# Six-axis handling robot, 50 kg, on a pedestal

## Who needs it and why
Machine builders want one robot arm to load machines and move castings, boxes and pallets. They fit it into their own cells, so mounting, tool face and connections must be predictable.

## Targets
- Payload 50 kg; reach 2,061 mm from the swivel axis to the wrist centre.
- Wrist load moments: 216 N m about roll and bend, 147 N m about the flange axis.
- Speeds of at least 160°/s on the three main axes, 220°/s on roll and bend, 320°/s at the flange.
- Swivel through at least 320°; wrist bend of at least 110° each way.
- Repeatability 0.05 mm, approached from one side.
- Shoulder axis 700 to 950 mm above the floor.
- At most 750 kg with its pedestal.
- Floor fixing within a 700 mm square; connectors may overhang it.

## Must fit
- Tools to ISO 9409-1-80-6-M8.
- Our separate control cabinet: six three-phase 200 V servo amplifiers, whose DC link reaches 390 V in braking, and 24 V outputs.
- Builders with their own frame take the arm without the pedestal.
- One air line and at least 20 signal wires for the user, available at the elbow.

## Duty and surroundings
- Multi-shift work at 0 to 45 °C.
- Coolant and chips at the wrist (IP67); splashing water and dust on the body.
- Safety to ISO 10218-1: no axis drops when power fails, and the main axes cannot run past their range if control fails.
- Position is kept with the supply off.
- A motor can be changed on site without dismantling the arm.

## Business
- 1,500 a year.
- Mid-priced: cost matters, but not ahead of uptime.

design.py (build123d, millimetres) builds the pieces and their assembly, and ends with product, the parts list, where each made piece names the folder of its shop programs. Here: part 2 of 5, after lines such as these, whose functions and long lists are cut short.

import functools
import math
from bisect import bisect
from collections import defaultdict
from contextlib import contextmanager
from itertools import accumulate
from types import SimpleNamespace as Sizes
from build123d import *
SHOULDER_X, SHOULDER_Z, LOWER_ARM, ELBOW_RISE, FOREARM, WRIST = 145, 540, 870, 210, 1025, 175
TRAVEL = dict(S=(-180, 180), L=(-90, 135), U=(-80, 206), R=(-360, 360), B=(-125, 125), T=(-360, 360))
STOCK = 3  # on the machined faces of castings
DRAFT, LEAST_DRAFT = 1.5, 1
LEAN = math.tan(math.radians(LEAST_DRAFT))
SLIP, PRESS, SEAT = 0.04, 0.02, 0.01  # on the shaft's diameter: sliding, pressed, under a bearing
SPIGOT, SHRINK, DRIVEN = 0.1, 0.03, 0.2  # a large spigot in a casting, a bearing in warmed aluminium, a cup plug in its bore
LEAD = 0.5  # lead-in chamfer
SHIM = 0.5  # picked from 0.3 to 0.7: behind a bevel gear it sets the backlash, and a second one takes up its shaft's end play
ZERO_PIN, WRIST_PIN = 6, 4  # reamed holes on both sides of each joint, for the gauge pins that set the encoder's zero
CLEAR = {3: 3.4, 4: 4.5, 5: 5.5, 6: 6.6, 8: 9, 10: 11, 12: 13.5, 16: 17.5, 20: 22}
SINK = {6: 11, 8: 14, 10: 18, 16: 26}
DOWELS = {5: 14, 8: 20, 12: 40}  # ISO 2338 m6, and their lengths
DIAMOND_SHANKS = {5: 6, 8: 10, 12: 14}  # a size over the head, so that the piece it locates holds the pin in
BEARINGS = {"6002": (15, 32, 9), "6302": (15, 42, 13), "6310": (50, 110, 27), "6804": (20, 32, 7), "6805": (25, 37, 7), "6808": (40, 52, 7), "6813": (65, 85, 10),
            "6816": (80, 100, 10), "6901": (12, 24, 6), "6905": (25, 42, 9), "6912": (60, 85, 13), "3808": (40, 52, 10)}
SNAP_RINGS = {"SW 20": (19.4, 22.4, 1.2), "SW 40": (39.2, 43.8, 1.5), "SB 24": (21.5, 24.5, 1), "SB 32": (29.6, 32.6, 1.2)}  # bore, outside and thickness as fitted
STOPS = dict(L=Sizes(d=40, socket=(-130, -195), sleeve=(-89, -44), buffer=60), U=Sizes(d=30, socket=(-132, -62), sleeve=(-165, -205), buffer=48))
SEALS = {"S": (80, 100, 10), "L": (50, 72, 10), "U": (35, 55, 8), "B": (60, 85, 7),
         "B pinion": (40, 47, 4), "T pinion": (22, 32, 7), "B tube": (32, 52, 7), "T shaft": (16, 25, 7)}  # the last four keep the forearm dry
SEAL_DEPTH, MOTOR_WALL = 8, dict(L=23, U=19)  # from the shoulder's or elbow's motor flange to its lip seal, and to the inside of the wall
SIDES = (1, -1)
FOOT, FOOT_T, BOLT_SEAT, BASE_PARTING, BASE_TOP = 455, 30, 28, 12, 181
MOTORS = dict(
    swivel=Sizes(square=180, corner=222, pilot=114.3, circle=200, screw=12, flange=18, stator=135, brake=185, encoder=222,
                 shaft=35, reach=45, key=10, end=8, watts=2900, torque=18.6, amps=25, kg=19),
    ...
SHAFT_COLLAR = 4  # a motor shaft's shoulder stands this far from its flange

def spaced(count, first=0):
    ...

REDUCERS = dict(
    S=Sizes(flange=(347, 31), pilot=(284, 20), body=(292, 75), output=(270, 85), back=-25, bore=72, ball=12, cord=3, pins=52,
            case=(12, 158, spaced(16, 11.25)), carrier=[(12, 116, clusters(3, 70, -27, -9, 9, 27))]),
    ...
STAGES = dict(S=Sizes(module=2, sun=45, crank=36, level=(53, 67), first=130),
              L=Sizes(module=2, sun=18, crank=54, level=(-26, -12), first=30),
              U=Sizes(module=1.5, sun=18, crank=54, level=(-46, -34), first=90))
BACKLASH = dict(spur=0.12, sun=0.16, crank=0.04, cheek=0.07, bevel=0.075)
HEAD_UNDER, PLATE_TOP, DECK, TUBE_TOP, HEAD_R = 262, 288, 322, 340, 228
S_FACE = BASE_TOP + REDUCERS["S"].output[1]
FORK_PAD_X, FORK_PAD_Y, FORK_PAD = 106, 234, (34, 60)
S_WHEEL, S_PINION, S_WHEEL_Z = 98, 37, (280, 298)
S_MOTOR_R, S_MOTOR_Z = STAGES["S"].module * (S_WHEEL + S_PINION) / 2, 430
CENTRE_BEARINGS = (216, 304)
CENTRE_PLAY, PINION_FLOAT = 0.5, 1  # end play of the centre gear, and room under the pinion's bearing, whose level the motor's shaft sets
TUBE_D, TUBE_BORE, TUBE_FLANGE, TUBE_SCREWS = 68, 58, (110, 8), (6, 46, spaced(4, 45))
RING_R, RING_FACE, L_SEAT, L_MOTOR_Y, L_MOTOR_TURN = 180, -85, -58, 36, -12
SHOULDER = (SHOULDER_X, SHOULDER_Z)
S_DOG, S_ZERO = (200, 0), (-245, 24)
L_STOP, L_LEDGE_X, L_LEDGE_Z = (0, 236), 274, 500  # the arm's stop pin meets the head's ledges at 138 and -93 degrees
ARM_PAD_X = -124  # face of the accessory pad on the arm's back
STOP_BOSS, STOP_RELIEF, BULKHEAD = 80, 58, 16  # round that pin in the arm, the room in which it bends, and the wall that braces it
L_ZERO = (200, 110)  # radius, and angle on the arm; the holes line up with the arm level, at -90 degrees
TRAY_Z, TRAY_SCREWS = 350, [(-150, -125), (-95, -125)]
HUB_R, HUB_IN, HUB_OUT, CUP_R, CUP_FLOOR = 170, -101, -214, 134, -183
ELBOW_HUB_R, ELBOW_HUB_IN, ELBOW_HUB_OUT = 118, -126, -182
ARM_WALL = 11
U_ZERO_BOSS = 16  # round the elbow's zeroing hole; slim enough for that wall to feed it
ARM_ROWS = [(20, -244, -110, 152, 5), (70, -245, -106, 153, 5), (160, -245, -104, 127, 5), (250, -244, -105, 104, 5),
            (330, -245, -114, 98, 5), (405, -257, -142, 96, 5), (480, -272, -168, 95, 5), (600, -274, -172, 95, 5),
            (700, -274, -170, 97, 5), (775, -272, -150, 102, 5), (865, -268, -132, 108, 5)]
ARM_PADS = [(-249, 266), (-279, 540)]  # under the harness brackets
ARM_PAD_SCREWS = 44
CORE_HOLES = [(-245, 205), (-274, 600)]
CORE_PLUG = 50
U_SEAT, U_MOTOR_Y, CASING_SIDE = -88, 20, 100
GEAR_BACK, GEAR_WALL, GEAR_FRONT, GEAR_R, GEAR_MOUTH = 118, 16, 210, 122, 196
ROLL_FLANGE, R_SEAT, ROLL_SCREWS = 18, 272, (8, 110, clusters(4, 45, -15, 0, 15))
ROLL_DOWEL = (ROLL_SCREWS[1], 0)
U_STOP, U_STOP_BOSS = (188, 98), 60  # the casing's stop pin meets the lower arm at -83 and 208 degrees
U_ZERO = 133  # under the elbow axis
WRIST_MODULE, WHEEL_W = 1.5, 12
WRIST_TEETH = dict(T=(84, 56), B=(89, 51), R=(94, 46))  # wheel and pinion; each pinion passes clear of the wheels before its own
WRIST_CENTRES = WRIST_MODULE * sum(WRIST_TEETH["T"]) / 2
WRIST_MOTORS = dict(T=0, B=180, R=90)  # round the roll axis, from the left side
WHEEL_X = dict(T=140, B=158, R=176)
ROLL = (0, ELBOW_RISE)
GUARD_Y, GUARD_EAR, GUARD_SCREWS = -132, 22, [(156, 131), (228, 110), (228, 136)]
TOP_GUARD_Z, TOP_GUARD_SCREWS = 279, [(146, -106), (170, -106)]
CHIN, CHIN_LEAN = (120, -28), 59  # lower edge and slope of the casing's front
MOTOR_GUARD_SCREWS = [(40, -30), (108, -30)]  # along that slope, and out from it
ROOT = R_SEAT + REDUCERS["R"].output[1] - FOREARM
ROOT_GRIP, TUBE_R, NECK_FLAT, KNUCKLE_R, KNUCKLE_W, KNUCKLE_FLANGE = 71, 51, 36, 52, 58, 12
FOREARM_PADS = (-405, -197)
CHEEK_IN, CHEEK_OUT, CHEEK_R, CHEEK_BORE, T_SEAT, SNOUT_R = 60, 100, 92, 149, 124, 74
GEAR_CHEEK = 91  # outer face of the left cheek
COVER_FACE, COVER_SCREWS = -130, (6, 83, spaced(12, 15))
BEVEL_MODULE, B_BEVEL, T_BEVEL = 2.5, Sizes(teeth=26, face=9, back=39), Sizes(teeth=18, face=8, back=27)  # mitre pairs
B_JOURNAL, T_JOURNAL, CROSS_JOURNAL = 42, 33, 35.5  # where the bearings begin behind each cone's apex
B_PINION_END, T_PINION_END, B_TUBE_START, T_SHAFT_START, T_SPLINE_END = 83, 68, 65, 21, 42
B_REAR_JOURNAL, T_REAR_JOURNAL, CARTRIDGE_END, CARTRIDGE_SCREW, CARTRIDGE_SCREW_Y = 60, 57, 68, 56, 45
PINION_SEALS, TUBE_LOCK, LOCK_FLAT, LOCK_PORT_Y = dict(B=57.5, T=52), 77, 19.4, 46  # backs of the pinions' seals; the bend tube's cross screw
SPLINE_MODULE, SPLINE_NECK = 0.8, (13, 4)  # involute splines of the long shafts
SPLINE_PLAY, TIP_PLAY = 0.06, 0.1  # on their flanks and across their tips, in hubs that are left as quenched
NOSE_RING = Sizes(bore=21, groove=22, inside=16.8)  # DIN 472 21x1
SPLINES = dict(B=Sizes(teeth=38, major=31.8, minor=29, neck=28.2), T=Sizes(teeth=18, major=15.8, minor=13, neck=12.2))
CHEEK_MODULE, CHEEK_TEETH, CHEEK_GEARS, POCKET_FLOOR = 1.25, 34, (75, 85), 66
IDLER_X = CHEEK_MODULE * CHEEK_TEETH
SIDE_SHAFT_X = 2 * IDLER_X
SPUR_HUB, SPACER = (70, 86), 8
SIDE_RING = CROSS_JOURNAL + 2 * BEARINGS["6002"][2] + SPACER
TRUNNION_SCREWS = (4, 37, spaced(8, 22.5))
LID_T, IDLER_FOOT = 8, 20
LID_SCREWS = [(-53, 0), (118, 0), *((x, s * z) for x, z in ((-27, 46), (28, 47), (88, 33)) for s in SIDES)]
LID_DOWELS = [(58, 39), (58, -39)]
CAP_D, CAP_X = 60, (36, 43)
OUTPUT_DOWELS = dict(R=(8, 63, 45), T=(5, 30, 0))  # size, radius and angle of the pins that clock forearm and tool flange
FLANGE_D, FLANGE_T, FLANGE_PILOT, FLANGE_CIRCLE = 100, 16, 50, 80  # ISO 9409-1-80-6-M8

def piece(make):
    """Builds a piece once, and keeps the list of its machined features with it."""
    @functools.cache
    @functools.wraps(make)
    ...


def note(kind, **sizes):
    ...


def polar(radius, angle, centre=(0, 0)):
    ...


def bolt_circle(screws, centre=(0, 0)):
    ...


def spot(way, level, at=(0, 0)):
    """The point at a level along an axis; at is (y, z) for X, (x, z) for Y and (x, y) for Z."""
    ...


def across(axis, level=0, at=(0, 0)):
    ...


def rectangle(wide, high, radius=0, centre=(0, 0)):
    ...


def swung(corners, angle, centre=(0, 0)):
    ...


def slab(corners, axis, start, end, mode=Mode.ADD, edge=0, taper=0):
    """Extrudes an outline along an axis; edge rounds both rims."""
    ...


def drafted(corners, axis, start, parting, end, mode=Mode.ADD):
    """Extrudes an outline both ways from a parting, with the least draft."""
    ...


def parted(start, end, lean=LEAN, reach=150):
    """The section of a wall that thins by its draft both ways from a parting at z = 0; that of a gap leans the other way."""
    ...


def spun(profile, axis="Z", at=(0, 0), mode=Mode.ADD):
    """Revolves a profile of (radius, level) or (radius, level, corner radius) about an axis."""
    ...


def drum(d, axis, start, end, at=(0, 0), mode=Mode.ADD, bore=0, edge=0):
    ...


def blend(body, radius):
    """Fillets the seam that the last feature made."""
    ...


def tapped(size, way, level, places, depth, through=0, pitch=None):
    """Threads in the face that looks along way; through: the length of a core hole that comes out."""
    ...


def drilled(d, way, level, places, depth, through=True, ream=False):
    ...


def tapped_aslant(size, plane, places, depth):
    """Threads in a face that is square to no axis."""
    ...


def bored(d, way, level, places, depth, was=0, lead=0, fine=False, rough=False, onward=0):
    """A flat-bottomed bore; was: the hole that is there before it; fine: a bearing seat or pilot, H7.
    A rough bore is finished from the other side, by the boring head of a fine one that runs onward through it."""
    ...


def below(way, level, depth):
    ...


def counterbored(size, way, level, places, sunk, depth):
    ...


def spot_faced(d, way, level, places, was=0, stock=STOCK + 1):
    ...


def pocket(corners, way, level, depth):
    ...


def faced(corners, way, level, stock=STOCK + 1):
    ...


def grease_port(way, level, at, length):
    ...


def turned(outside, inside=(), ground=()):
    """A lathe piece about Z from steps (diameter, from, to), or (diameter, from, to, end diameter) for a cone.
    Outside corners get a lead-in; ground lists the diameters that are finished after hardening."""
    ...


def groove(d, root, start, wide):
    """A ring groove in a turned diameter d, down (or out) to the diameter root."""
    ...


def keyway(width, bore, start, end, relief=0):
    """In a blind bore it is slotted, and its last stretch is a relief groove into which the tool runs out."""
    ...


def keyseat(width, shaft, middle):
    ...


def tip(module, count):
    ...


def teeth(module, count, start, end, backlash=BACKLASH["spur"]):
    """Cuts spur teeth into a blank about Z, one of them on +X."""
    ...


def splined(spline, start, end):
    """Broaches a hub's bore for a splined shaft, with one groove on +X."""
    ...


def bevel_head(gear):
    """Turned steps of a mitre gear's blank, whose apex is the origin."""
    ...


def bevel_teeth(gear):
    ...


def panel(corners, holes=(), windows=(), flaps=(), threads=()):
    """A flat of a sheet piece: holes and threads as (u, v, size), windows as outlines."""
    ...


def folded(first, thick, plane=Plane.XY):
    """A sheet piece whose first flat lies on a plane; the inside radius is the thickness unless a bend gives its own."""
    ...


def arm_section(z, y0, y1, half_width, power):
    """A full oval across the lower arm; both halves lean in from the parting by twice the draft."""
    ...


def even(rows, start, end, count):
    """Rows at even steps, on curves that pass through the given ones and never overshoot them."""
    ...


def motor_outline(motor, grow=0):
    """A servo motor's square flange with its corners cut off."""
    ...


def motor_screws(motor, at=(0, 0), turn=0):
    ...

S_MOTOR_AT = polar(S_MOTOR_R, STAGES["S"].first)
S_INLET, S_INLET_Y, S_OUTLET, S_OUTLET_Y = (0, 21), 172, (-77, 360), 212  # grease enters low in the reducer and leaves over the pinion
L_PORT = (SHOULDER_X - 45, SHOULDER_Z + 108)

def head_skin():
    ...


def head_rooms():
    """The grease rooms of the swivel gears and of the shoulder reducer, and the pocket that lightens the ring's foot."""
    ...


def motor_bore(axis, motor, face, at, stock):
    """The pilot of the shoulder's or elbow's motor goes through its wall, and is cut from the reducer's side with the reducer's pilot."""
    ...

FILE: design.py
@piece
def make_turning_head():
    swivel, shoulder, s_motor, l_motor = REDUCERS["S"], REDUCERS["L"], MOTORS["swivel"], MOTORS["shoulder"]
    pad_z = DECK + 2 - FORK_PAD[1] / 2
    with BuildPart() as head:
        add(head_skin())
        add(list(vars(head_rooms()).values()), mode=Mode.SUBTRACT)
        # swivel reducer, centre gear and cable tube
        faced(rectangle(510, 490, 60, (-14, 0)), "-Z", HEAD_UNDER)
        bored(swivel.output[0], "-Z", HEAD_UNDER, [(0, 0)], S_FACE - HEAD_UNDER, was=200, lead=LEAD)
        bored(206, "-Z", S_FACE, [(0, 0)], CENTRE_BEARINGS[1] - STOCK - 4 - S_FACE, was=200)
        spot_faced(206, "-Z", CENTRE_BEARINGS[1], [(0, 0)], was=52, stock=STOCK + 4)
        bored(100, "-Z", CENTRE_BEARINGS[1], [(0, 0)], 10, was=52, lead=LEAD, fine=True)
        bored(93, "-Z", CENTRE_BEARINGS[1] + 10, [(0, 0)], 2, was=52)
        bored(TUBE_D, "-Z", CENTRE_BEARINGS[1] + 12, [(0, 0)], TUBE_TOP + STOCK - CENTRE_BEARINGS[1] - 11, was=52, lead=1)
        bored(19, "-Z", S_FACE, bolt_circle(swivel.carrier[0]), 1.6)  # an O-ring round each screw
        tapped(12, "-Z", S_FACE, bolt_circle(swivel.carrier[0]), 31)
        tapped(20, "-Z", HEAD_UNDER, [S_DOG], 30, 30)
        drilled(ZERO_PIN, "-Z", HEAD_UNDER, [S_ZERO], PLATE_TOP - HEAD_UNDER, ream=True)
        # swivel motor, its bearing and seal
        faced(swung(motor_outline(s_motor, 3), STAGES["S"].first, S_MOTOR_AT), "+Z", S_MOTOR_Z)
        bored(s_motor.pilot, "+Z", S_MOTOR_Z, [S_MOTOR_AT], 8, was=90, lead=LEAD, fine=True)
        bored(110, "+Z", S_MOTOR_Z - 8, [S_MOTOR_AT], 27 + PINION_FLOAT, was=90, fine=True)
        bored(SEALS["S"][1], "+Z", S_MOTOR_Z - 35 - PINION_FLOAT, [S_MOTOR_AT], 12 - PINION_FLOAT, was=90, lead=LEAD)
        tapped(12, "+Z", S_MOTOR_Z, motor_screws(s_motor, S_MOTOR_AT, STAGES["S"].first), 26)
        pocket(rectangle(110, 26, 10, (-122, TRAY_Z + 13)), "-Y", -141, 32)
        tapped(8, "+Z", TRAY_Z, TRAY_SCREWS, 16)
        spot_faced(18, "+Y", S_OUTLET_Y, [S_OUTLET], stock=6)
        grease_port("+Y", S_OUTLET_Y, S_OUTLET, 37)
        # shoulder reducer and motor
        spot_faced(2 * RING_R + 4, "-Y", RING_FACE, [SHOULDER], was=shoulder.flange[0] - 4)
        bored(shoulder.flange[0] + 2, "-Y", RING_FACE, [SHOULDER], L_SEAT - RING_FACE - STOCK - 1, was=shoulder.flange[0] - 4)
        spot_faced(shoulder.flange[0] + 2, "-Y", L_SEAT, [SHOULDER], was=shoulder.pilot[0] - 2 * STOCK)
        bored(shoulder.pilot[0], "-Y", L_SEAT, [SHOULDER], 36, was=shoulder.pilot[0] - 2 * STOCK, lead=1, fine=True)
        motor_bore("L", l_motor, L_MOTOR_Y, SHOULDER, 4)
        tapped(12, "-Y", L_SEAT, bolt_circle(shoulder.case, SHOULDER), 27)
        spot_faced(268, "+Y", L_MOTOR_Y, [SHOULDER], was=108)
        tapped(12, "+Y", L_MOTOR_Y, motor_screws(l_motor, SHOULDER, L_MOTOR_TURN), 26)
        grease_port("+Y", L_MOTOR_Y, L_PORT, 30)
        drilled(18, "-Y", -28, [(168, 733)], 18)
        drilled(14, "-Y", -28, [(218, 722)], 18)
        drilled(ZERO_PIN, "-Y", RING_FACE + 1, [polar(L_ZERO[0], L_ZERO[1] + 90, SHOULDER)], 38, ream=True)
        # fork-lift pads, and the threads for eye bolts between them
        tapped(12, "-Z", HEAD_UNDER, [(0, s * 205) for s in SIDES], PLATE_TOP - HEAD_UNDER, PLATE_TOP - HEAD_UNDER)
        for way, s in (("+Y", 1), ("-Y", -1)):
            for x in (FORK_PAD_X, -FORK_PAD_X):
                faced(rectangle(FORK_PAD[0] + 10, FORK_PAD[1] + 14, 10, (x, pad_z)), way, s * FORK_PAD_Y)
            tapped(12, way, s * FORK_PAD_Y, [(sx * FORK_PAD_X, pad_z + sz * 18) for sx in SIDES for sz in SIDES], 20)
    return head.part


# ================================================================ lower arm
ELBOW = (0, LOWER_ARM)
L_ARM_PORT = (0, -42)


def arm_beam(start, end, wall=0):
    with BuildPart() as beam:
        loft([arm_section(z, y0 + wall, y1 - wall, half - wall, power) for z, y0, y1, half, power in even(ARM_ROWS, start, end, 20)])
    return beam.part


@functools.cache
def arm_skin():
    with BuildPart() as beam:
        add(arm_beam(ARM_ROWS[0][0], ARM_ROWS[-1][0]))
        slab([(-196, 0), (-252, 100), (-300, 100), (-300, 0)], "X", -200, 200, Mode.SUBTRACT)
        slab([(-280, 757), (-160, 872), (-300, 872)], "X", -200, 200, Mode.SUBTRACT)
    with BuildPart() as skin:
        spun([(0, HUB_IN + STOCK), (HUB_R, HUB_IN + STOCK), (HUB_R - 2, -152, 60), (150, HUB_OUT, 7), (0, HUB_OUT)], "Y")
        add(beam.part)
        spun([(0, ELBOW_HUB_IN + STOCK), (ELBOW_HUB_R + 3, ELBOW_HUB_IN + STOCK), (ELBOW_HUB_R, ELBOW_HUB_OUT - 1, 9), (0, ELBOW_HUB_OUT - 1)], "Y", ELBOW)
        for a in (0, -55, -125, 180):
            drum(22, "Y", -165, HUB_OUT - 2, polar(146, a), edge=3)
        for y, z in ARM_PADS:
            slab([(-62, z - 12, 8), (0, z - 15), (62, z - 12, 8), (62, z + 12, 8), (0, z + 15), (-62, z + 12, 8)], "Y", y - STOCK, y + 22)
        slab([(-112, 742, 5), (0, 738), (112, 742, 5), (112, 778, 5), (0, 782), (-112, 778, 5)], "Y", -218, -158, edge=3)  # side pads
        slab([(ARM_PAD_X, 200, 5), (-80, 198), (-80, 246), (ARM_PAD_X, 244, 5)], "Y", -215, -135, edge=3)  # accessory pad
        slab([(20, 756), (84, 758, 4), (134, 766, 6), (134, 800, 6), (100, 838, 4)], "Y", -164, -130, edge=3)  # lug on the elbow's hub
        for s in SIDES:  # ribs that blend the beam into the shoulder's hub
            slab([(s * 157, 24, 10), (s * 158, 78, 120), (s * 132, 160, 200), (s * 96, 256), (s * 96, 24)], "Y", -204, -186, edge=7)
        drum(STOP_BOSS - 2, "Y", -114, HUB_IN + STOCK, L_STOP)
        drum(20, "Y", -112, HUB_IN, polar(*L_ZERO), edge=2)
        drum(U_ZERO_BOSS, "Y", -168, ELBOW_HUB_IN - 1, (0, LOWER_ARM - U_ZERO), edge=2)
    return skin.part


@functools.cache
def arm_room():
    """The cups of both hubs, the recesses over both reducers and the hollow of the beam."""
    with BuildPart() as room:
        add(arm_beam(160, 752, ARM_WALL))
        for y, z in ARM_PADS:
            slab(rectangle(130, 26, 10, (0, z)), "Y", y, y + 28, Mode.SUBTRACT)
        floor = STOPS["L"].socket[1]
        drum(STOP_BOSS, "Y", -104, floor - 10, L_STOP, Mode.SUBTRACT, edge=8)
        slab(rectangle(-90 - floor, BULKHEAD, 6, ((floor - 90) / 2, L_STOP[1])), "X", -HUB_R, HUB_R, Mode.SUBTRACT)
        for y, z in CORE_HOLES:
            drum(CORE_PLUG - 2 * STOCK, "Y", y - 20, y + 30, (0, z))
        spun([(0, CUP_FLOOR), (CUP_R - 4, CUP_FLOOR, 10), (CUP_R, HUB_OUT), (CUP_R + 10, -262), (0, -262)], "Y")
        spun([(0, ELBOW_HUB_OUT), (87, ELBOW_HUB_OUT, 5), (100, -285), (0, -285)], "Y", ELBOW)
        for name, seat, face, at in (("L", L_SEAT, HUB_IN, (0, 0)), ("U", U_SEAT, ELBOW_HUB_IN, ELBOW)):
            drum(REDUCERS[name].body[0], "Y", face + 10, seat - REDUCERS[name].output[1] + 4 + STOCK, at)
    return room.part


@piece
def make_lower_arm():
    with BuildPart() as arm:
        add(arm_skin())
        add(arm_room(), mode=Mode.SUBTRACT)
        for name, seat, face, rim, at, outside in (("L", L_SEAT, HUB_IN, HUB_R, (0, 0), CUP_FLOOR), ("U", U_SEAT, ELBOW_HUB_IN, ELBOW_HUB_R + 3, ELBOW, ELBOW_HUB_OUT)):
            reducer = REDUCERS[name]
            floor = seat - reducer.output[1]
            spot_faced(2 * rim + 4, "+Y", face, [at], was=reducer.body[0])
            bored(reducer.body[0] + 6, "+Y", face, [at], face - floor - 8, was=reducer.body[0])
            spot_faced(reducer.body[0] + 6, "+Y", floor + 4, [at])
            bored(reducer.output[0], "+Y", floor + 4, [at], 4, lead=LEAD)
            for screws in reducer.carrier:
                counterbored(screws[0], "-Y", outside, bolt_circle(screws, at), screws[0] + 1, floor - outside)
        grease_port("-Y", CUP_FLOOR, L_ARM_PORT, 40)
        grease_port("-Y", ELBOW_HUB_OUT, ELBOW, 36)
        tapped(6, "-Y", HUB_OUT - 2, [polar(146, a) for a in (0, -55, -125, 180)], 12)
        for y, z in ARM_PADS:
            faced(rectangle(136, 40, 10, (0, z)), "-Y", y)
            tapped(8, "-Y", y, [(s * ARM_PAD_SCREWS, z) for s in SIDES], 16)
        for y, z in CORE_HOLES:
            bored(CORE_PLUG, "-Y", y - 1, [(0, z)], 9, was=CORE_PLUG - 2 * STOCK)
        tapped(8, "-X", ARM_PAD_X, [(y, 222) for y in (-197, -153)], 14)
        mouth, floor = STOPS["L"].socket
        spot_faced(STOP_BOSS + 2, "+Y", HUB_IN, [L_STOP])
        bored(STOP_RELIEF, "+Y", HUB_IN, [L_STOP], HUB_IN - mouth)
        bored(STOPS["L"].d, "+Y", mouth, [L_STOP], mouth - floor, lead=1, fine=True)
        drilled(ZERO_PIN, "+Y", HUB_IN, [polar(*L_ZERO)], 10, through=False, ream=True)
        drilled(ZERO_PIN, "+Y", ELBOW_HUB_IN - 1, [(0, LOWER_ARM - U_ZERO)], 12, through=False, ream=True)
    return arm.part


@piece
def make_stop_pin(axis):
    """Pressed to the floor of its socket, where z = 0. It is smooth where it bends, and is drawn by the thread in its end."""
    stop = STOPS[axis]
    collar, end = (abs(y - stop.socket[1]) for y in stop.sleeve)
    with BuildPart() as pin:
        turned([(stop.d + 2 * PRESS, 0, collar - 4), (stop.d + 3.5, collar - 4, collar), (stop.d + 0.5, collar, end)])
        tapped(12, "+Z", end, [(0, 0)], 18)
    return pin.part


@piece
def make_stop_buffer(axis):
    stop = STOPS[axis]
    with BuildPart() as sleeve:
        drum(stop.buffer, "Z", 0, abs(stop.sleeve[1] - stop.sleeve[0]), bore=stop.d)
    return sleeve.part


# ================================================================ elbow casing
WRIST_MOTOR_AT = {axis: polar(WRIST_CENTRES, a, ROLL) for axis, a in WRIST_MOTORS.items()}
LOBE = 60  # half the width of the gear case round each wrist motor
U_PORT, R_INLET, R_OUTLET, R_OUTLET_Y = (-25, 0), (164, 0), (0, 38), 91
ZEROING_PAD, ACCESSORY_BOSS, ACCESSORY_Y = (146, 26), (132, 180), -169
CASING_PARTING, LOBE_FRONT = -60, GEAR_FRONT - 6
GATE_FLAT = -138.5  # where the gate is milled off the flange's rim
CLIP_SEATS = dict(U=Plane((25, 0, 112 + CASING_PARTING * LEAN), (150, 0, 8), (-8, 150 * LEAN, 150)),
                  T=Plane((130, 25, ELBOW_RISE + WRIST_CENTRES + LOBE - (LOBE_FRONT - 130) * LEAN), (0, 1, 0), (-LEAN, 0, 1)))


@functools.cache
def casing_skin():
    reach = WRIST_CENTRES + LOBE
    lobes = [(-reach, -LOBE, 22), (reach, -LOBE, 22), (reach, LOBE, 22), (LOBE, LOBE, 14), (LOBE, reach, 22), (-LOBE, reach, 22), (-LOBE, LOBE, 14), (-reach, LOBE, 22)]
    with BuildPart() as gear_case:
        slab([(y, ELBOW_RISE + z, r) for y, z, r in lobes], "X", LOBE_FRONT, GEAR_BACK - STOCK, taper=LEAST_DRAFT)
        fillet(gear_case.faces().sort_by(Axis.X)[-1].edges(), 10)
        spun([(0, GEAR_BACK + 4), (84, GEAR_BACK + 4, 10), (104, 178, 20), (GEAR_R, 186, 5), (GEAR_R, GEAR_FRONT + STOCK), (0, GEAR_FRONT + STOCK)], "X", ROLL)
        blend(gear_case, 5)
    with BuildPart() as chin:
        drafted([(-106, -29, 14), (CHIN[0] + 1, CHIN[1] - 1, 16), (201, 105, 30), (201, 165, 14), (124, 165, 14), (100, 116, 20), (-50, 108, 50), (-106, 50, 40)],
                "Y", -71, CASING_PARTING, CASING_SIDE + STOCK)
        fillet([edge for k in (0, -1) for edge in chin.faces().sort_by(Axis.Y)[k].edges()], 10)
    with BuildPart() as skin:
        spun([(0, U_SEAT - STOCK), (139.4, U_SEAT - STOCK), (140, CASING_PARTING), (139.7, -46, 8), (113, -42, 8), (110, 48, 6), (0, 48)], "Y")
        add(chin.part)
        slab([(0, 0, 8), (0, -91, 8), (53, -99, 8), (119, -27, 8), (110, 0, 8)], "Y", CASING_PARTING, 46, edge=6, taper=LEAST_DRAFT)
        add(gear_case.part)
        blend(skin, 3)
        slab([(18, -120), (34, -166, 8), (66, -160, 8), (70, -100)], "Y", CASING_PARTING - 3, -44, edge=3, taper=DRAFT)  # lug
        slab(swung(rectangle(44, 30, 4), CHIN_LEAN, ZEROING_PAD), "Y", CASING_PARTING - 3, -24, edge=3, taper=LEAST_DRAFT)  # zeroing pad
        slab([(140, 116, 8), (205, 116, 8), (205, 160, 8), (140, 160, 8)], "Y", GUARD_Y - STOCK, -50)
        slab(rectangle(48, 50, 8, (220, 123)), "Y", GUARD_Y - STOCK, GUARD_Y + GUARD_EAR)  # under the harness guard's foot
        drum(U_STOP_BOSS, "Y", GUARD_Y - STOCK, -42, U_STOP, edge=14)  # straight round the stop pin's socket
        drum(24, "Y", -150, ACCESSORY_Y, ACCESSORY_BOSS, edge=3)
        slab([(135, -121, 8), (192, -121, 2), (192, -89), (135, -89, 8)], "Z", 260, TOP_GUARD_Z + STOCK)
        slab([(-52, 360), (-52, 392, 6), (8, 396, 10), (26, 416, 10), (58, 416, 12), (58, 350)], "X", 184, 200, edge=3)  # lifting lug
    return skin.part


@functools.cache
def casing_rooms():
    """The grease rooms of the elbow and of the wrist gears, and the well of the elbow motor."""
    inner, mouth, back, front = GEAR_BACK + GEAR_WALL + STOCK, GEAR_MOUTH / 2 - STOCK, GEAR_BACK - STOCK, GEAR_FRONT + STOCK
    pilot = REDUCERS["U"].pilot[0] / 2 - STOCK
    with BuildPart() as reducer:
        spun([(0, U_SEAT - STOCK), (pilot, U_SEAT - STOCK), (pilot, -2, 10), (0, -2)], "Y")
        for at in motor_screws(MOTORS["elbow"]):  # bosses keep the motor's screws out of the grease
            drum(24, "Y", 0, -13, at, Mode.SUBTRACT, edge=4)
    with BuildPart() as gears:
        spun([(0, inner), (74, inner, 6), (mouth, 192), (mouth, front), (0, front)], "X", ROLL)
        for at in WRIST_MOTOR_AT.values():
            spun([(0, back), (44.5, back), (44.5, inner), (49, inner), (49, 194, 4), (0, 194)], "X", at)
    with BuildPart() as well:  # the chin's hollow stays dry, and opens into it
        spun([(0, -2), (52, -2), (52, U_MOTOR_Y + STOCK), (93, U_MOTOR_Y + STOCK, 4), (90.5, CASING_SIDE + 50), (0, CASING_SIDE + 50)], "Y")
        slab([(96, 56, 40), (111, -13, 8), (180, 103, 8), (56, 97, 6)], "Y", -52, 74, edge=5)
        slab(swung(rectangle(60, 44, 8, (100, 0)), 30), "Y", 32, 68, edge=5)
        drum(U_STOP_BOSS, "Y", CASING_PARTING, -42, U_STOP, Mode.SUBTRACT, edge=14)
    return Sizes(reducer=reducer.part, gears=gears.part, well=well.part)


@piece
def make_elbow_casing():
    reducer, motor, small = REDUCERS["U"], MOTORS["elbow"], MOTORS["wrist"]
    reach, floor = WRIST_CENTRES + LOBE, GEAR_BACK + GEAR_WALL
    with BuildPart() as casing:
        add(casing_skin())
        add(list(vars(casing_rooms()).values()), mode=Mode.SUBTRACT)
        # elbow reducer and motor
        spot_faced(284, "-Y", U_SEAT, [(0, 0)], was=reducer.pilot[0] - 2 * STOCK)
        bored(reducer.pilot[0], "-Y", U_SEAT, [(0, 0)], 50, was=reducer.pilot[0] - 2 * STOCK, lead=1, fine=True)
        motor_bore("U", motor, U_MOTOR_Y, (0, 0), 15)
        tapped(12, "-Y", U_SEAT, bolt_circle(reducer.case), 28)
        drilled(ZERO_PIN, "-Y", U_SEAT, [(0, -U_ZERO)], 45, ream=True)
        faced([(-112, -36, 10), (130, -36, 10), (210, 100, 10), (210, 142, 10), (-112, 142, 10)], "+Y", CASING_SIDE)
        spot_faced(172, "+Y", U_MOTOR_Y, [(0, 0)], was=104)
        tapped(8, "+Y", U_MOTOR_Y, motor_screws(motor), 20)
        tapped(6, "+Y", CASING_SIDE, swung([(u, -v) for u, v in MOTOR_GUARD_SCREWS], CHIN_LEAN, CHIN), 15)
        # wrist gears and motors
        spot_faced(2 * GEAR_R + 4, "+X", GEAR_FRONT, [ROLL], was=GEAR_MOUTH - 2 * STOCK, stock=9)
        bored(GEAR_MOUTH, "+X", GEAR_FRONT, [ROLL], 10, was=GEAR_MOUTH - 2 * STOCK, lead=1, fine=True)
        spot_faced(60, "+X", floor, [ROLL])
        bored(42, "+X", floor, [ROLL], 9, lead=LEAD, fine=True)
        bored(36, "+X", floor - 9, [ROLL], 2)
        tapped(8, "+X", GEAR_FRONT, bolt_circle(ROLL_SCREWS, ROLL), 19)
        drilled(DIAMOND_SHANKS[8], "+X", GEAR_FRONT, [(ROLL_DOWEL[0], ELBOW_RISE)], DOWELS[8] / 2, through=False, ream=True)
        faced([(-reach - 5, ELBOW_RISE - 53, 10), (reach + 5, ELBOW_RISE - 53, 10), (reach + 5, ELBOW_RISE + reach + 5, 10), (-reach - 5, ELBOW_RISE + reach + 5, 10)],
              "-X", GEAR_BACK)
        bored(small.pilot, "-X", GEAR_BACK, list(WRIST_MOTOR_AT.values()), GEAR_WALL + STOCK + 1, was=89, lead=LEAD, fine=True)
        tapped(6, "-X", GEAR_BACK, [p for at in WRIST_MOTOR_AT.values() for p in motor_screws(small, at)], 13)
        # guards, lifting eye and grease ports
        faced([(132, 118, 10), (214, 118, 10), (214, 147, 10), (132, 147, 10)], "-Y", GUARD_Y)
        faced(rectangle(46, 66, 10, (229, 123)), "-Y", GUARD_Y)
        tapped(8, "-Y", GUARD_Y, GUARD_SCREWS[:1], 17)
        tapped(8, "-Y", GUARD_Y, GUARD_SCREWS[1:], 17, GUARD_EAR)
        mouth, bottom = STOPS["U"].socket
        spot_faced(U_STOP_BOSS + 8, "-Y", mouth, [U_STOP])
        bored(STOPS["U"].d, "-Y", mouth, [U_STOP], bottom - mouth, lead=1, fine=True)
        tapped(8, "-Y", ACCESSORY_Y, [ACCESSORY_BOSS], 12)
        tapped_aslant(5, Plane(spot("Y", -43, polar(15, CHIN_LEAN - 90, ZEROING_PAD)), (0, 1, 0), spot("Y", 0, polar(1, CHIN_LEAN - 90))), [(0, 8), (0, -8)], 10)
        for seat in CLIP_SEATS.values():
            tapped_aslant(5, seat, [(0, 0)], 7.5)
        faced(rectangle(54, 44, 10, (156, -107)), "+Z", TOP_GUARD_Z, stock=9)
        tapped(6, "+Z", TOP_GUARD_Z, TOP_GUARD_SCREWS, 13)
        drilled(16, "+X", 200, [(40, 398)], 16)
        grease_port("+Z", ELBOW_RISE + reach, R_INLET, 12)
        faced(rectangle(70, 52, 10, (-67, 0)), "-X", GATE_FLAT)
        spot_faced(18, "-X", -110, [U_PORT])
        grease_port("-X", -110, U_PORT, 14)
    return casing.part


@piece
def make_roll_housing():
    reducer, long = REDUCERS["R"], R_SEAT - GEAR_FRONT
    with BuildPart() as housing:
        turned([(GEAR_MOUTH - SLIP, -8, 0), (2 * GEAR_R, 0, ROLL_FLANGE), (196, ROLL_FLANGE, 28, 182), (182, 28, long, 178)],
               [(85, -8, 2), (79, 2, 6), (reducer.pilot[0], 6, long)])  # the web carries the roll wheel's bearing
        groove(GEAR_MOUTH, GEAR_MOUTH - 3.2, -5.5, 2.65)
        counterbored(8, "+Z", ROLL_FLANGE, bolt_circle(ROLL_SCREWS), 5, ROLL_FLANGE)
        drilled(8, "+Z", ROLL_FLANGE, [ROLL_DOWEL], ROLL_FLANGE, ream=True)
        tapped(6, "+Z", long, bolt_circle(reducer.case), 18)
        grease_port("+X", R_OUTLET_Y, R_OUTLET, 22)
        drilled(WRIST_PIN, "+X", R_OUTLET_Y, [(0, long - 8)], 9, through=False, ream=True)
    return housing.part


# ================================================================ forearm
@functools.cache
def forearm_skin():
    seat = ROOT + ROOT_GRIP
    with BuildPart() as lug:  # each carries three of the root's screws
        spun([(0, ROOT), (77, ROOT), (75, seat + STOCK), (0, seat + STOCK)], "X")
        slab([(-34, 40), (34, 40), (26, 80), (-26, 80)], "X", ROOT, seat + STOCK, Mode.INTERSECT)
    with BuildPart() as tube:
        spun([(0, ROOT - 3 - STOCK), (79, ROOT - 3 - STOCK), (79, ROOT + 14, 4), (70, ROOT + 20, 6), (68, ROOT + 90, 120), (TUBE_R, ROOT + 200, 300),
              (TUBE_R, -190, 300), (45, -20), (0, -20)], "X")
        for s in SIDES:
            scoop = [(seat + STOCK, s * 53), (seat + 180, s * 53), (seat + 180, s * 90), (seat + STOCK, s * 90)]
            slab(scoop, "Y", -28, 28, Mode.SUBTRACT)
            slab(scoop, "Z", -28, 28, Mode.SUBTRACT)
            slab([(0, s * NECK_FLAT), (-128, s * NECK_FLAT, 80), (-192, s * 54), (0, s * 54)], "Y", -60, 60, Mode.SUBTRACT)  # lets the wrist bend 125 degrees
        add([Rot(X=a) * lug.part for a in spaced(4)])
        for x in FOREARM_PADS:
            slab([(x - 36, 36), (x - 14, 61, 5), (x + 14, 61, 5), (x + 30, 36)], "Y", -24, 24, edge=4)
            blend(tube, 5)
    with BuildPart() as skin:
        drum(2 * KNUCKLE_R, "Y", -KNUCKLE_W - STOCK, KNUCKLE_W + STOCK)
        add(tube.part)
        blend(skin, 6)
        drum(REDUCERS["B"].flange[0], "Y", -KNUCKLE_W - STOCK, KNUCKLE_FLANGE - KNUCKLE_W, edge=2)
        slab([(-40, 25), *(polar(71, a) for a in (159, 173, 187, 201)), (-40, -25)], "Y", -50, -34)  # fills the crevice between flange and tube
    return skin.part

@functools.cache
def forearm_room():
    """The way of the two long shafts, and the room of the bevel gears."""
    with BuildPart() as room:
        spun([(0, ROOT - 20), (44, ROOT - 20), (43, -215, 60), (28, -135, 60), (28, -80, 2), (25, -80), (25, -65.5), (27, -65.5), (27, -39), (28.4, -39),
              (36, -31.4, 2), (36, 0), (27, 0), (27, 90), (0, 90)], "X")
        drum(72, "Y", -KNUCKLE_W - 10, KNUCKLE_W + 10)
    return room.part


@piece
def make_forearm():
    roll, bend = REDUCERS["R"], REDUCERS["B"]
    with BuildPart() as forearm:
        add(forearm_skin())
        add(forearm_room(), mode=Mode.SUBTRACT)
        spot_faced(164, "-X", ROOT - 3, [(0, 0)], was=86)
        bored(roll.output[0], "-X", ROOT - 3, [(0, 0)], 3, was=86, lead=LEAD)
        drilled(CLEAR[8], "-X", ROOT, bolt_circle(roll.carrier[0]), ROOT_GRIP + STOCK)
        drilled(DIAMOND_SHANKS[8], "-X", ROOT, [polar(*OUTPUT_DOWELS["R"][1:])], DOWELS[8] / 2, through=False, ream=True)
        for way in ("+Y", "-Y", "+Z", "-Z"):  # seats of the root's screws
            pocket(rectangle(22, 56, 3.5, (ROOT + ROOT_GRIP + 11, 0)), way, below(way, 0, -78), 25)
        spot_faced(bend.flange[0] + 4, "-Y", -KNUCKLE_W, [(0, 0)], was=72)
        bored(bend.pilot[0], "-Y", -KNUCKLE_W, [(0, 0)], KNUCKLE_W + 1, was=72, lead=LEAD, rough=True)
        tapped(6, "-Y", -KNUCKLE_W, bolt_circle(bend.case), KNUCKLE_FLANGE + 2)
        spot_faced(2 * KNUCKLE_R + 4, "+Y", KNUCKLE_W, [(0, 0)], was=72)
        bored(85 - SHRINK, "+Y", KNUCKLE_W, [(0, 0)], 20, was=72, lead=LEAD, fine=True)
        bored(bend.pilot[0], "+Y", KNUCKLE_W - 20, [(0, 0)], KNUCKLE_W - 20, was=72, fine=True, onward=KNUCKLE_W + 1)  # in line with that seat
        bored(CAP_D, "+X", KNUCKLE_R + 1, [(0, 0)], 30, was=CAP_D - 2 * STOCK)
        bored(CAP_D, "+X", -24, [(0, 0)], CARTRIDGE_END + SHIM - 24, was=50, fine=True)
        spot_faced(16, "+Y", LOCK_PORT_Y, [(-TUBE_LOCK, 0)])
        grease_port("+Y", LOCK_PORT_Y, (-TUBE_LOCK, 0), 23)  # reaches the bend tube's cross screw, and drains the hollow
        spot_faced(10, "+Y", CARTRIDGE_SCREW_Y, [(-CARTRIDGE_SCREW, 0)], stock=KNUCKLE_W - CARTRIDGE_SCREW_Y)
        tapped(6, "+Y", CARTRIDGE_SCREW_Y, [(-CARTRIDGE_SCREW, 0)], 16, 16)
        drilled(WRIST_PIN, "+Y", 79, [(ROOT + 6, 0)], 8, through=False, ream=True)
        drilled(WRIST_PIN, "+Z", KNUCKLE_R, [(0, 45)], 6, through=False, ream=True)
        tapped(6, "+Z", 61, [(x, s * 12) for x in FOREARM_PADS for s in SIDES], 9)
    return forearm.part


# ================================================================ wrist
FORK_PORT, FORK_PORT_Z = (108, 0), 2 - SNOUT_R  # the wrist's grease leaves here, past the last gears
ZEROING_BLOCK = (99, -90)
BEVEL_WALL = 110  # leaves 9 mm round the side shaft's bearings
FLANGE_GAP = (REDUCERS["B"].flange[0] + 5, KNUCKLE_FLANGE + 1.6 - KNUCKLE_W)  # diameter and face of the room round the forearm's flange


def cheek_outline(large, small):
    """Round the bend axis and the side shaft, joined by straight sides."""
    lean = math.degrees(math.asin((large - small) / SIDE_SHAFT_X))
    back, front = (180 + 2 * lean) / 4, (180 - 2 * lean) / 4
    return ([(*polar(large / math.cos(math.radians(back)), 180 + s * back), large - 0.1) for s in (-1, 1)]
            + [(*polar(small / math.cos(math.radians(front)), s * front, (SIDE_SHAFT_X, 0)), small - 0.1) for s in (-1, 1)])


@functools.cache
def fork_skin():
    swing = 180 - TRAVEL["B"][1]
    crotch = (NECK_FLAT + 2) / math.sin(math.radians(swing))
    stock = STOCK + 0.8  # at the parting; the draft takes some of it
    with BuildPart() as gap:  # the forearm swings in it
        drum(FLANGE_GAP[0], "Y", -CHEEK_OUT, 0)
        slab(parted(-CHEEK_OUT, FLANGE_GAP[1]), "X", -150, 150, Mode.INTERSECT)
        slab([(crotch, 0), polar(150, swing, (crotch, 0)), (-100, 130), (-100, -130), polar(150, -swing, (crotch, 0))], "Y", -CHEEK_OUT, CHEEK_OUT)
        drum(2 * KNUCKLE_R + 4, "Y", -CHEEK_OUT, CHEEK_OUT)
        slab(parted(-CHEEK_IN, CHEEK_IN, -LEAN), "X", -150, 150, Mode.INTERSECT)
    with BuildPart() as snout:
        spun([(0, 40), (SNOUT_R, 40), (SNOUT_R, T_SEAT - 6, 10), (SNOUT_R - 3, T_SEAT + STOCK + 1), (0, T_SEAT + STOCK + 1)], "X")
        slab(parted(0, T_SEAT + stock), "Y", -CHEEK_OUT, CHEEK_OUT, Mode.INTERSECT)
    with BuildPart() as web:
        slab([(30, -84), (117, -40, 20), (117, 40, 20), (30, 84)], "Y", -CHEEK_OUT, 0)
        drafted([(20, -CHEEK_IN), (116.5, -CHEEK_IN), (116.5, -72, 8), (84, -95, 20), (20, -95)], "Z", -100, 0, 100, Mode.INTERSECT)
        fillet([edge for edge in web.edges() if edge.center().Y < -90 and abs(edge.center().Z) > 50], 8)
    with BuildPart() as pad:  # the zeroing gauge is screwed to it
        drafted(rectangle(22, 20, 3, (ZEROING_BLOCK[0], ZEROING_BLOCK[1] + 10)), "Z", -17, 0, 17)
        fillet([edge for k in (0, -1) for edge in pad.faces().sort_by(Axis.Z)[k].edges()], 2)
    with BuildPart() as cheek:  # square-edged under its lid
        slab(cheek_outline(60, 39), "Y", CHEEK_IN - 1, GEAR_CHEEK + STOCK + 1)
        fillet(cheek.faces().sort_by(Axis.Y)[0].edges(), 10)
    with BuildPart() as skin:
        drum(2 * CHEEK_R, "Y", -CHEEK_OUT - STOCK - 1, 1 - CHEEK_IN, edge=6)
        add([web.part, snout.part, pad.part, cheek.part])
        add(gap.part, mode=Mode.SUBTRACT)
        slab(parted(-CHEEK_OUT - stock, GEAR_CHEEK + stock), "X", -150, 150, Mode.INTERSECT)
    return skin.part


@functools.cache
def fork_rooms():
    """The rooms of the bend reducer, of the cheek's gears and of the last bevel pair."""
    with BuildPart() as reducer:
        drum(CHEEK_BORE - 2 * STOCK, "Y", -CHEEK_OUT - 10, 1 - CHEEK_IN)
    with BuildPart() as cheek:
        slab(cheek_outline(43, 23), "Y", POCKET_FLOOR + STOCK, GEAR_CHEEK + 10)
        drum(54, "Y", CHEEK_IN - 1, POCKET_FLOOR + 5)
    with BuildPart() as bevels:
        slab([(SIDE_SHAFT_X - 26, -26, 25), (112, -26), (112, 26), (SIDE_SHAFT_X - 26, 26, 25)], "Y", -40.5, 32)
        drum(REDUCERS["T"].pilot[0] - 2 * STOCK, "X", BEVEL_WALL, T_SEAT + 10)
    return Sizes(reducer=reducer.part, cheek=cheek.part, bevels=bevels.part)


@piece
def make_wrist_fork():
    twist, side = REDUCERS["T"], (SIDE_SHAFT_X, 0)
    with BuildPart() as fork:
        add(fork_skin())
        add(list(vars(fork_rooms()).values()), mode=Mode.SUBTRACT)
        spot_faced(2 * CHEEK_R + 4, "-Y", -CHEEK_OUT, [(0, 0)], was=CHEEK_BORE - 2 * STOCK)
        bored(CHEEK_BORE, "-Y", -CHEEK_OUT, [(0, 0)], CHEEK_OUT - CHEEK_IN + 1, was=CHEEK_BORE - 2 * STOCK, lead=LEAD)
        tapped(6, "-Y", -CHEEK_OUT, bolt_circle(COVER_SCREWS), 16)
        tapped(4, "-Y", ZEROING_BLOCK[1], [(ZEROING_BLOCK[0] + 3, s * 7) for s in SIDES], 8)
        faced(cheek_outline(64, 43), "+Y", GEAR_CHEEK)
        pocket(cheek_outline(46, 26), "+Y", GEAR_CHEEK, GEAR_CHEEK - POCKET_FLOOR)
        bored(60, "-Y", CHEEK_IN, [(0, 0)], POCKET_FLOOR + STOCK - CHEEK_IN + 1, was=54, fine=True)  # in line with the cover's bore
        bored(32, "+Y", POCKET_FLOOR, [side], POCKET_FLOOR - CROSS_JOURNAL, lead=LEAD, fine=True)
        bored(27, "+Y", CROSS_JOURNAL, [side], 5)
        drum(33.7, "Y", SIDE_RING, SIDE_RING + 1.3, side, Mode.SUBTRACT)  # DIN 472 groove
        note("ring groove", way="+Y", level=POCKET_FLOOR, places=[side], d=33.7, depth=POCKET_FLOOR - SIDE_RING, wide=1.3)
        tapped(4, "+Y", POCKET_FLOOR, bolt_circle(TRUNNION_SCREWS), POCKET_FLOOR - CHEEK_IN, POCKET_FLOOR - CHEEK_IN)
        tapped(5, "+Y", GEAR_CHEEK, LID_SCREWS, 11)
        drilled(5, "+Y", GEAR_CHEEK, LID_DOWELS[:1], 10, through=False, ream=True)
        drilled(DIAMOND_SHANKS[5], "+Y", GEAR_CHEEK, LID_DOWELS[1:], DOWELS[5] / 2, through=False, ream=True)
        spot_faced(2 * SNOUT_R + 2, "+X", T_SEAT, [(0, 0)], was=twist.pilot[0] - 2 * STOCK)
        bored(twist.pilot[0], "+X", T_SEAT, [(0, 0)], T_SEAT - BEVEL_WALL, was=twist.pilot[0] - 2 * STOCK, lead=LEAD, fine=True)
        tapped(6, "+X", T_SEAT, bolt_circle(twist.case), 17)
        spot_faced(14, "-Z", FORK_PORT_Z, [FORK_PORT])
        grease_port("-Z", FORK_PORT_Z, FORK_PORT, 47)
        drilled(WRIST_PIN, "-Z", -SNOUT_R, [(T_SEAT - 5, 0)], 8, through=False, ream=True)
        drilled(WRIST_PIN, "+Z", 60, [(0, 75)], 8, through=False, ream=True)
    return fork.part


@piece
def make_wrist_cover():
    """Joins the bend reducer's output to the fork; z = 0 lies on the fork's ring."""
    reducer, high = REDUCERS["B"], -COVER_FACE - CHEEK_OUT
    floor = KNUCKLE_W + reducer.output[1] - CHEEK_OUT
    with BuildPart() as cover:
        turned([(CHEEK_BORE - SPIGOT, -4, 0), (2 * CHEEK_R, 0, 7), (2 * CHEEK_R, 7, 10, 2 * CHEEK_R - 5), (2 * CHEEK_R - 5, 10, high, 114)],
               [(128, -4, floor - 2), (reducer.output[0], floor - 2, floor), (0, floor, high)])
        counterbored(8, "+Z", high, bolt_circle(reducer.carrier[0]), 8, high - floor)
        counterbored(6, "+Z", 18, bolt_circle(COVER_SCREWS), 12, 18)
        jacks = [polar(COVER_SCREWS[1], a) for a in spaced(2, -30)]  # for the screws that push the cover off
        bored(SINK[6], "+Z", 18, jacks, 8)
        tapped(6, "+Z", 10, jacks, 10, 10)
        tapped(4, "+Z", high, [polar(52.5, a) for a in spaced(2, 101.25)], 8)
        grease_port("+Z", high, (0, 0), high - floor)
    return cover.part


@piece
def make_gear_lid():
    """Closes the spur gears in the fork's left cheek and carries the idler."""
    outside = GEAR_CHEEK + LID_T
    with BuildPart() as lid:
        folded(panel(cheek_outline(60, 39)), LID_T, across("Y", outside))
        drilled(CLEAR[5], "+Y", outside, LID_SCREWS, LID_T)
        drilled(5, "+Y", outside, LID_DOWELS, LID_T, ream=True)
        drilled(IDLER_FOOT, "+Y", outside, [(IDLER_X, 0)], LID_T, ream=True)
    return lid.part


@piece
def make_tool_flange():
    """ISO 9409-1-80-6-M8; z = 0 is the tool's face."""
    reducer = REDUCERS["T"]
    web = WRIST - T_SEAT - reducer.output[1]
    with BuildPart() as flange:
        turned([(FLANGE_D + 4, -FLANGE_T, -7), (FLANGE_D, -7, 0)], [(reducer.output[0], -FLANGE_T, -web), (0, -web, -6), (FLANGE_PILOT, -6, 0)])
        tapped(8, "+Z", 0, [polar(FLANGE_CIRCLE / 2, a) for a in spaced(6)], web, web)
        drilled(8, "+Z", 0, [(0, FLANGE_CIRCLE / 2)], web, ream=True)
        drilled(6, "+Z", 0, [(0, -FLANGE_CIRCLE / 2)], web, ream=True)
        counterbored(6, "+Z", 0, bolt_circle(reducer.carrier[0]), 7, web)
        drilled(5, "-Z", -web, [polar(*OUTPUT_DOWELS["T"][1:])], 8, through=False, ream=True)
        drilled(WRIST_PIN, "-Y", -FLANGE_D / 2 - 2, [(0, -11)], 6, through=False, ream=True)
    return flange.part


# ================================================================ gears and shafts
def key_level(motor):
    return (SHAFT_COLLAR + motor.reach) / 2


def sun_level(axis):
    """From the motor's flange to both ends of the teeth of its input gear."""
    seat = {"L": L_MOTOR_Y - L_SEAT, "U": U_MOTOR_Y - U_SEAT}[axis]
    return seat + STAGES[axis].level[0] - 1, seat + STAGES[axis].level[1] + 1


S_PINION_LEVEL = (S_MOTOR_Z - S_WHEEL_Z[1] - 1, S_MOTOR_Z - S_WHEEL_Z[0] + 1)


@piece
def make_swivel_pinion():
    motor, module, (start, end) = MOTORS["swivel"], STAGES["S"].module, S_PINION_LEVEL
    land = SEALS["S"][0]  # larger than the teeth, so that the seal stays in the head when the motor is changed
    with BuildPart() as gear:
        turned([(50 + SEAT, SHAFT_COLLAR, 35), (62, 35, 36), (land, 36, 50), (53, 50, start), (tip(module, S_PINION), start, end)],
               [(motor.shaft, SHAFT_COLLAR, motor.reach + 4), (CLEAR[8], motor.reach + 4, start), (SINK[8], start, end)], (50 + SEAT, land, motor.shaft))
        keyway(motor.key, motor.shaft, SHAFT_COLLAR, motor.reach + 4, relief=4)
        teeth(module, S_PINION, start, end)
    return gear.part


@piece
def make_input_gear(axis):
    motor, stage, hub, (start, end) = MOTORS[{"L": "shoulder", "U": "elbow"}[axis]], STAGES[axis], SEALS[axis][0], sun_level(axis)
    neck = round(stage.module * (stage.sun - 3.7))
    with BuildPart() as gear:
        turned([(hub, SHAFT_COLLAR, motor.reach + 5), (neck, motor.reach + 5, start), (tip(stage.module, stage.sun), start, end)],
               [(motor.shaft, SHAFT_COLLAR, motor.reach + 1), (CLEAR[motor.end], motor.reach + 1, end)], (hub, motor.shaft))
        keyway(motor.key, motor.shaft, SHAFT_COLLAR, motor.reach + 1, relief=4)
        teeth(stage.module, stage.sun, start, end, BACKLASH["sun"])
    return gear.part


@piece
def make_seal_ring(axis):
    """Carries the input gear's lip seal in the motor's pilot bore, and is pressed in from the reducer's side; z = 0 is the motor's flange."""
    pilot, (bore, outside, wide), wall = MOTORS[{"L": "shoulder", "U": "elbow"}[axis]].pilot, SEALS[axis], MOTOR_WALL[axis]
    with BuildPart() as ring:
        turned([(pilot + 3 * PRESS, 5, wall), (math.floor(pilot) + 8, wall, wall + 4)], [(outside, 5, SEAL_DEPTH + wide), (bore + 6, SEAL_DEPTH + wide, wall + 4)])
    return ring.part


@piece
def make_centre_gear():
    """z = 0 is the end of its lower journal, which slides into the bearing in the reducer; the upper bearing is pressed on."""
    stage, low, journal = STAGES["S"], CENTRE_BEARINGS[0], BEARINGS["6816"][2] + CENTRE_PLAY
    sun = BASE_TOP + stage.level[0] - 2 - low, BASE_TOP + stage.level[1] + 2 - low
    wheel, top = (S_WHEEL_Z[0] - low, S_WHEEL_Z[1] - low), CENTRE_BEARINGS[1] - low
    with BuildPart() as gear:
        turned([(80 - SEAT, 0, journal), (84, journal, sun[0]), (tip(stage.module, stage.sun), *sun), (84, sun[1], wheel[0]), (tip(stage.module, S_WHEEL), *wheel),
                (84, wheel[1], top), (80 + PRESS, top, top + 10)], [(TUBE_D + 2, 0, top + 10)], (80 - SEAT, 80 + PRESS))
        teeth(stage.module, stage.sun, *sun, BACKLASH["sun"])
        teeth(stage.module, S_WHEEL, *wheel)
    return gear.part


TUBE_FOOT = BASE_TOP + REDUCERS["S"].back
TUBE_RINGS = [(REDUCERS["S"].bore, 6), (TUBE_D, 328 - TUBE_FOOT)]


@piece
def make_cable_tube():
    high = TUBE_TOP + STOCK - TUBE_FOOT
    with BuildPart() as tube:
        turned([(TUBE_FLANGE[0], -TUBE_FLANGE[1], 0), (REDUCERS["S"].bore - SLIP, 0, 14), (TUBE_D - SPIGOT, 14, high)],
               [(TUBE_BORE + 8, -TUBE_FLANGE[1], 0, TUBE_BORE), (TUBE_BORE, 0, high - 6), (TUBE_BORE, high - 6, high, TUBE_BORE + 5)])
        for d, level in TUBE_RINGS:
            groove(d, d - 3.2, level, 2.65)
        drilled(CLEAR[6], "-Z", -TUBE_FLANGE[1], bolt_circle(TUBE_SCREWS), TUBE_FLANGE[1])
    return tube.part


@piece
def make_wrist_pinion(axis):
    motor, count = MOTORS["wrist"], WRIST_TEETH[axis][1]
    start = WHEEL_X[axis] - GEAR_BACK - 1
    end, seat = start + WHEEL_W + 2, motor.reach + 1
    with BuildPart() as gear:
        turned([(32, SHAFT_COLLAR, start), (tip(WRIST_MODULE, count), start, end)] + [(32, end, seat)] * (end < seat),
               [(motor.shaft, SHAFT_COLLAR, seat)] + [(23, seat, end)] * (end > seat), (motor.shaft,))
        keyway(motor.key, motor.shaft, SHAFT_COLLAR, seat)
        teeth(WRIST_MODULE, count, start, end)
    return gear.part


R_INPUT_D, R_HUB, SPINDLE = 47, (38, 60), 15
WHEEL_PLAY = 0.3  # the three wheels and their bearings lie in one stack, between the casing's floor and the roll housing's web


def wheel_rim(axis):
    return tip(WRIST_MODULE, WRIST_TEETH[axis][0]), 0, WHEEL_W


@piece
def make_twist_wheel():
    bore = SPLINES["T"].minor
    with BuildPart() as gear:
        turned([(25 + SEAT, -15, -6), (30, -6, 0), wheel_rim("T"), (28, WHEEL_W, 18), (25 + SEAT, 18, 25)], [(bore, -15, 23), (bore, 23, 25, bore + 4)], (25 + SEAT,))
        splined(SPLINES["T"], -15, 25)
        teeth(WRIST_MODULE, WRIST_TEETH["T"][0], 0, WHEEL_W)
    return gear.part


@piece
def make_bend_wheel():
    bore, seat = SPLINES["B"].minor, BEARINGS["6805"][2] + WHEEL_PLAY
    with BuildPart() as gear:
        turned([wheel_rim("B"), (43, WHEEL_W, 18), (40 + SEAT, 18, 35)], [(37, 0, seat), (34, seat, 9), (bore, 9, 33), (bore, 33, 35, bore + 4)], (40 + SEAT, 37))
        splined(SPLINES["B"], 9, 35)
        teeth(WRIST_MODULE, WRIST_TEETH["B"][0], 0, WHEEL_W)
    return gear.part


R_JOURNAL = GEAR_FRONT - 8 - WHEEL_X["R"]


@piece
def make_roll_wheel():
    with BuildPart() as gear:
        turned([wheel_rim("R"), (70, WHEEL_W, R_JOURNAL), (65 + SEAT, R_JOURNAL, R_HUB[0]), (64, *R_HUB)], [(52, 0, 14), (R_INPUT_D, 14, R_HUB[1])], (65 + SEAT, 52, R_INPUT_D))
        keyway(5, R_INPUT_D, 14, R_HUB[1])
        teeth(WRIST_MODULE, WRIST_TEETH["R"][0], 0, WHEEL_W)
    return gear.part


# bore, length, and the lengths of the splines in bevel pinion and wheel
LONG_SHAFTS = dict(B=(24, FOREARM - WHEEL_X["B"] - 10 - B_TUBE_START, B_PINION_END - B_TUBE_START, 27),
                   T=(0, FOREARM - WHEEL_X["T"] + 13 - T_SHAFT_START, T_SPLINE_END - T_SHAFT_START, 40))
SHAFT_LEAD = (0.35, 2)  # taper at both ends, and its length
TUBE_SEAL_SEAT = 24  # depth of the twist shaft's seal in the bend tube's tail
# from each shaft's nose to the back of the seal that runs on it at the elbow
SHAFT_SEALS = dict(B=-ROOT - B_TUBE_START, T=B_TUBE_START + LONG_SHAFTS["B"][1] - TUBE_SEAL_SEAT - T_SHAFT_START)


def shaft_ends(axis):
    """(radius, level) along the ground nose, seal land and tail of a long shaft."""
    (_, long, nose, tail), (drop, taper) = LONG_SHAFTS[axis], SHAFT_LEAD
    slide, land = (SPLINES[axis].major - TIP_PLAY) / 2, (tip(SPLINE_MODULE, SPLINES[axis].teeth) - TIP_PLAY) / 2
    return ([(slide - drop, 0), (slide, taper), (slide, nose)], [(land, SHAFT_SEALS[axis] - 2), (land, SHAFT_SEALS[axis] + 12)],
            [(slide, long - tail), (slide, long - taper), (slide - drop, long)])


@piece
def make_long_shaft(axis):
    """Its nose is bedded in retaining compound, stands on a stop in its bevel pinion and is held there by a screw.
    Its tail slides in its wheel, so the forearm can grow with heat and be drawn off whole."""
    (bore, long, nose, tail), (front, land, back), count = LONG_SHAFTS[axis], shaft_ends(axis), SPLINES[axis].teeth
    d, root, rear, (wide, corner) = tip(SPLINE_MODULE, count), SPLINES[axis].neck, long - tail, SPLINE_NECK
    with BuildPart() as shaft:
        spun([(bore / 2, 0), *front, (d / 2, nose), (d / 2, land[0][1]), *land, (d / 2, land[1][1]), (d / 2, rear), *back, (bore / 2, long)])
        for start in (nose - 1, rear + 1 - wide):  # the hob runs out in these necks
            spun([(root / 2, start, corner), (root / 2, start + wide, corner), (d, start + wide), (d, start)], mode=Mode.SUBTRACT)
            for way in ("+X", "-X"):
                note("neck", way=way, level=0, places=[(0, start + wide / 2)], d=d, root=root, wide=wide, corner=corner)
        teeth(SPLINE_MODULE, count, 0, nose + corner - 1, SPLINE_PLAY)
        teeth(SPLINE_MODULE, count, rear + 1 - corner, long, SPLINE_PLAY)
        if bore:
            drilled(4.2, "+X", d / 2, [(0, TUBE_LOCK - B_TUBE_START)], 5)
            drilled(SEALS["T shaft"][1], "+Z", long, [(0, 0)], TUBE_SEAL_SEAT, through=False, ream=True)
        else:
            tapped(5, "-Z", 0, [(0, 0)], 14)
    return shaft.part


@piece
def make_bend_bevel_pinion():
    """Carries the twist pinion inside it on two bearings, with a lip seal between them."""
    head, (_, ring, thick) = bevel_head(B_BEVEL), SNAP_RINGS["SB 32"]
    with BuildPart() as gear:
        turned([*head, (43, B_BEVEL.back, B_JOURNAL), (40 + SEAT, B_JOURNAL, B_PINION_END)],
               [(54, head[0][1], 29, 47), (37 - SEAT, 29, T_JOURNAL + 7), (34, T_JOURNAL + 7, T_JOURNAL + 9), (32 - SEAT, T_JOURNAL + 9, B_TUBE_START),
                (SPLINES["B"].minor, B_TUBE_START, B_PINION_END)], (40 + SEAT, 37 - SEAT, 32 - SEAT))
        groove(32, ring, T_REAR_JOURNAL - thick, thick + 0.1)
        groove(40, SNAP_RINGS["SW 40"][0], B_REAR_JOURNAL + 7, 1.6)
        splined(SPLINES["B"], B_TUBE_START, B_PINION_END)
        spot_faced(9, "+X", LOCK_FLAT, [(0, TUBE_LOCK)], stock=1)
        tapped(4, "+X", LOCK_FLAT, [(0, TUBE_LOCK)], 6, 6)
        bevel_teeth(B_BEVEL)
    return gear.part


@piece
def make_pinion_cartridge():
    """Holds the bend pinion's bearings and seal. A set screw's cone bears on the rear edge of its groove, and drives it onto its shim."""
    d, neck, rib = CAP_D - PRESS, (CARTRIDGE_SCREW - 2.5, CARTRIDGE_SCREW + 1.5), B_JOURNAL + BEARINGS["3808"][2]
    with BuildPart() as sleeve:
        turned([(d, B_JOURNAL, neck[0]), (CAP_D - 5, *neck), (d, neck[1], CARTRIDGE_END)],
               [(52, B_JOURNAL, rib), (SEALS["B pinion"][1], rib, PINION_SEALS["B"]), (45, PINION_SEALS["B"], B_REAR_JOURNAL - 1),
                (48, B_REAR_JOURNAL - 1, B_REAR_JOURNAL), (52, B_REAR_JOURNAL, CARTRIDGE_END)])
    return sleeve.part


BEVEL_HUBS = dict(B=50, T=33)


@piece
def make_bend_bevel_wheel():
    head = bevel_head(B_BEVEL)
    with BuildPart() as gear:
        turned([*head, (32, B_BEVEL.back, BEVEL_HUBS["B"])], [(54, head[0][1], 29, 47), (SPINDLE, 29, BEVEL_HUBS["B"])], (SPINDLE,))
        keyway(5, SPINDLE, 29, BEVEL_HUBS["B"])
        bevel_teeth(B_BEVEL)
    return gear.part


@piece
def make_twist_bevel_pinion():
    """The twist shaft's end washer lies in the recess of its face, under a retaining ring."""
    head, (root, _, thick), land = bevel_head(T_BEVEL), SNAP_RINGS["SW 20"], SEALS["T pinion"][0]
    cone = T_REAR_JOURNAL - 4, T_REAR_JOURNAL - 1
    with BuildPart() as gear:
        turned([*head, (28, T_BEVEL.back, T_JOURNAL - SHIM), (25, T_JOURNAL - SHIM, T_JOURNAL + 8), (land, T_JOURNAL + 8, cone[0]), (land, *cone, 20), (20, cone[1], T_PINION_END)],
               [(NOSE_RING.bore, head[0][1], T_SHAFT_START), (SPLINES["T"].minor, T_SHAFT_START, T_SPLINE_END), (16.2, T_SPLINE_END, T_PINION_END)], (25, land, 20))
        groove(20, root, T_REAR_JOURNAL + 7 + SHIM - 0.1, thick + 0.1)
        groove(NOSE_RING.bore, NOSE_RING.groove, T_SHAFT_START - 3, 1.1)
        splined(SPLINES["T"], T_SHAFT_START, T_SPLINE_END)
        bevel_teeth(T_BEVEL)
    return gear.part


@piece
def make_twist_bevel_wheel():
    head = bevel_head(T_BEVEL)
    with BuildPart() as gear:
        turned([*head, (30, T_BEVEL.back, BEVEL_HUBS["T"])], [(SPINDLE, head[0][1], BEVEL_HUBS["T"])], (SPINDLE,))
        keyway(5, SPINDLE, head[0][1] - 1, BEVEL_HUBS["T"])
        bevel_teeth(T_BEVEL)
    return gear.part


@piece
def make_bevel_shaft():
    end = SPUR_HUB[1] - 0.5
    with BuildPart() as shaft:
        turned([*bevel_head(T_BEVEL), (20, T_BEVEL.back, CROSS_JOURNAL - SHIM), (SPINDLE + SEAT, CROSS_JOURNAL - SHIM, end)], ground=(SPINDLE + SEAT,))
        tapped(4, "+Z", end, [(0, 0)], 12)
        keyseat(5, SPINDLE, SPUR_HUB[0] + 7)
        bevel_teeth(T_BEVEL)
    return shaft.part


@piece
def make_cheek_gear():
    start, end = (level - SPUR_HUB[0] for level in CHEEK_GEARS)
    with BuildPart() as gear:
        turned([(26, 0, start), (tip(CHEEK_MODULE, CHEEK_TEETH), start, end + 1)], [(SPINDLE, 0, end + 1)], (SPINDLE,))
        keyway(5, SPINDLE, 0, end + 1)
        teeth(CHEEK_MODULE, CHEEK_TEETH, start, end + 1, BACKLASH["cheek"])
    return gear.part
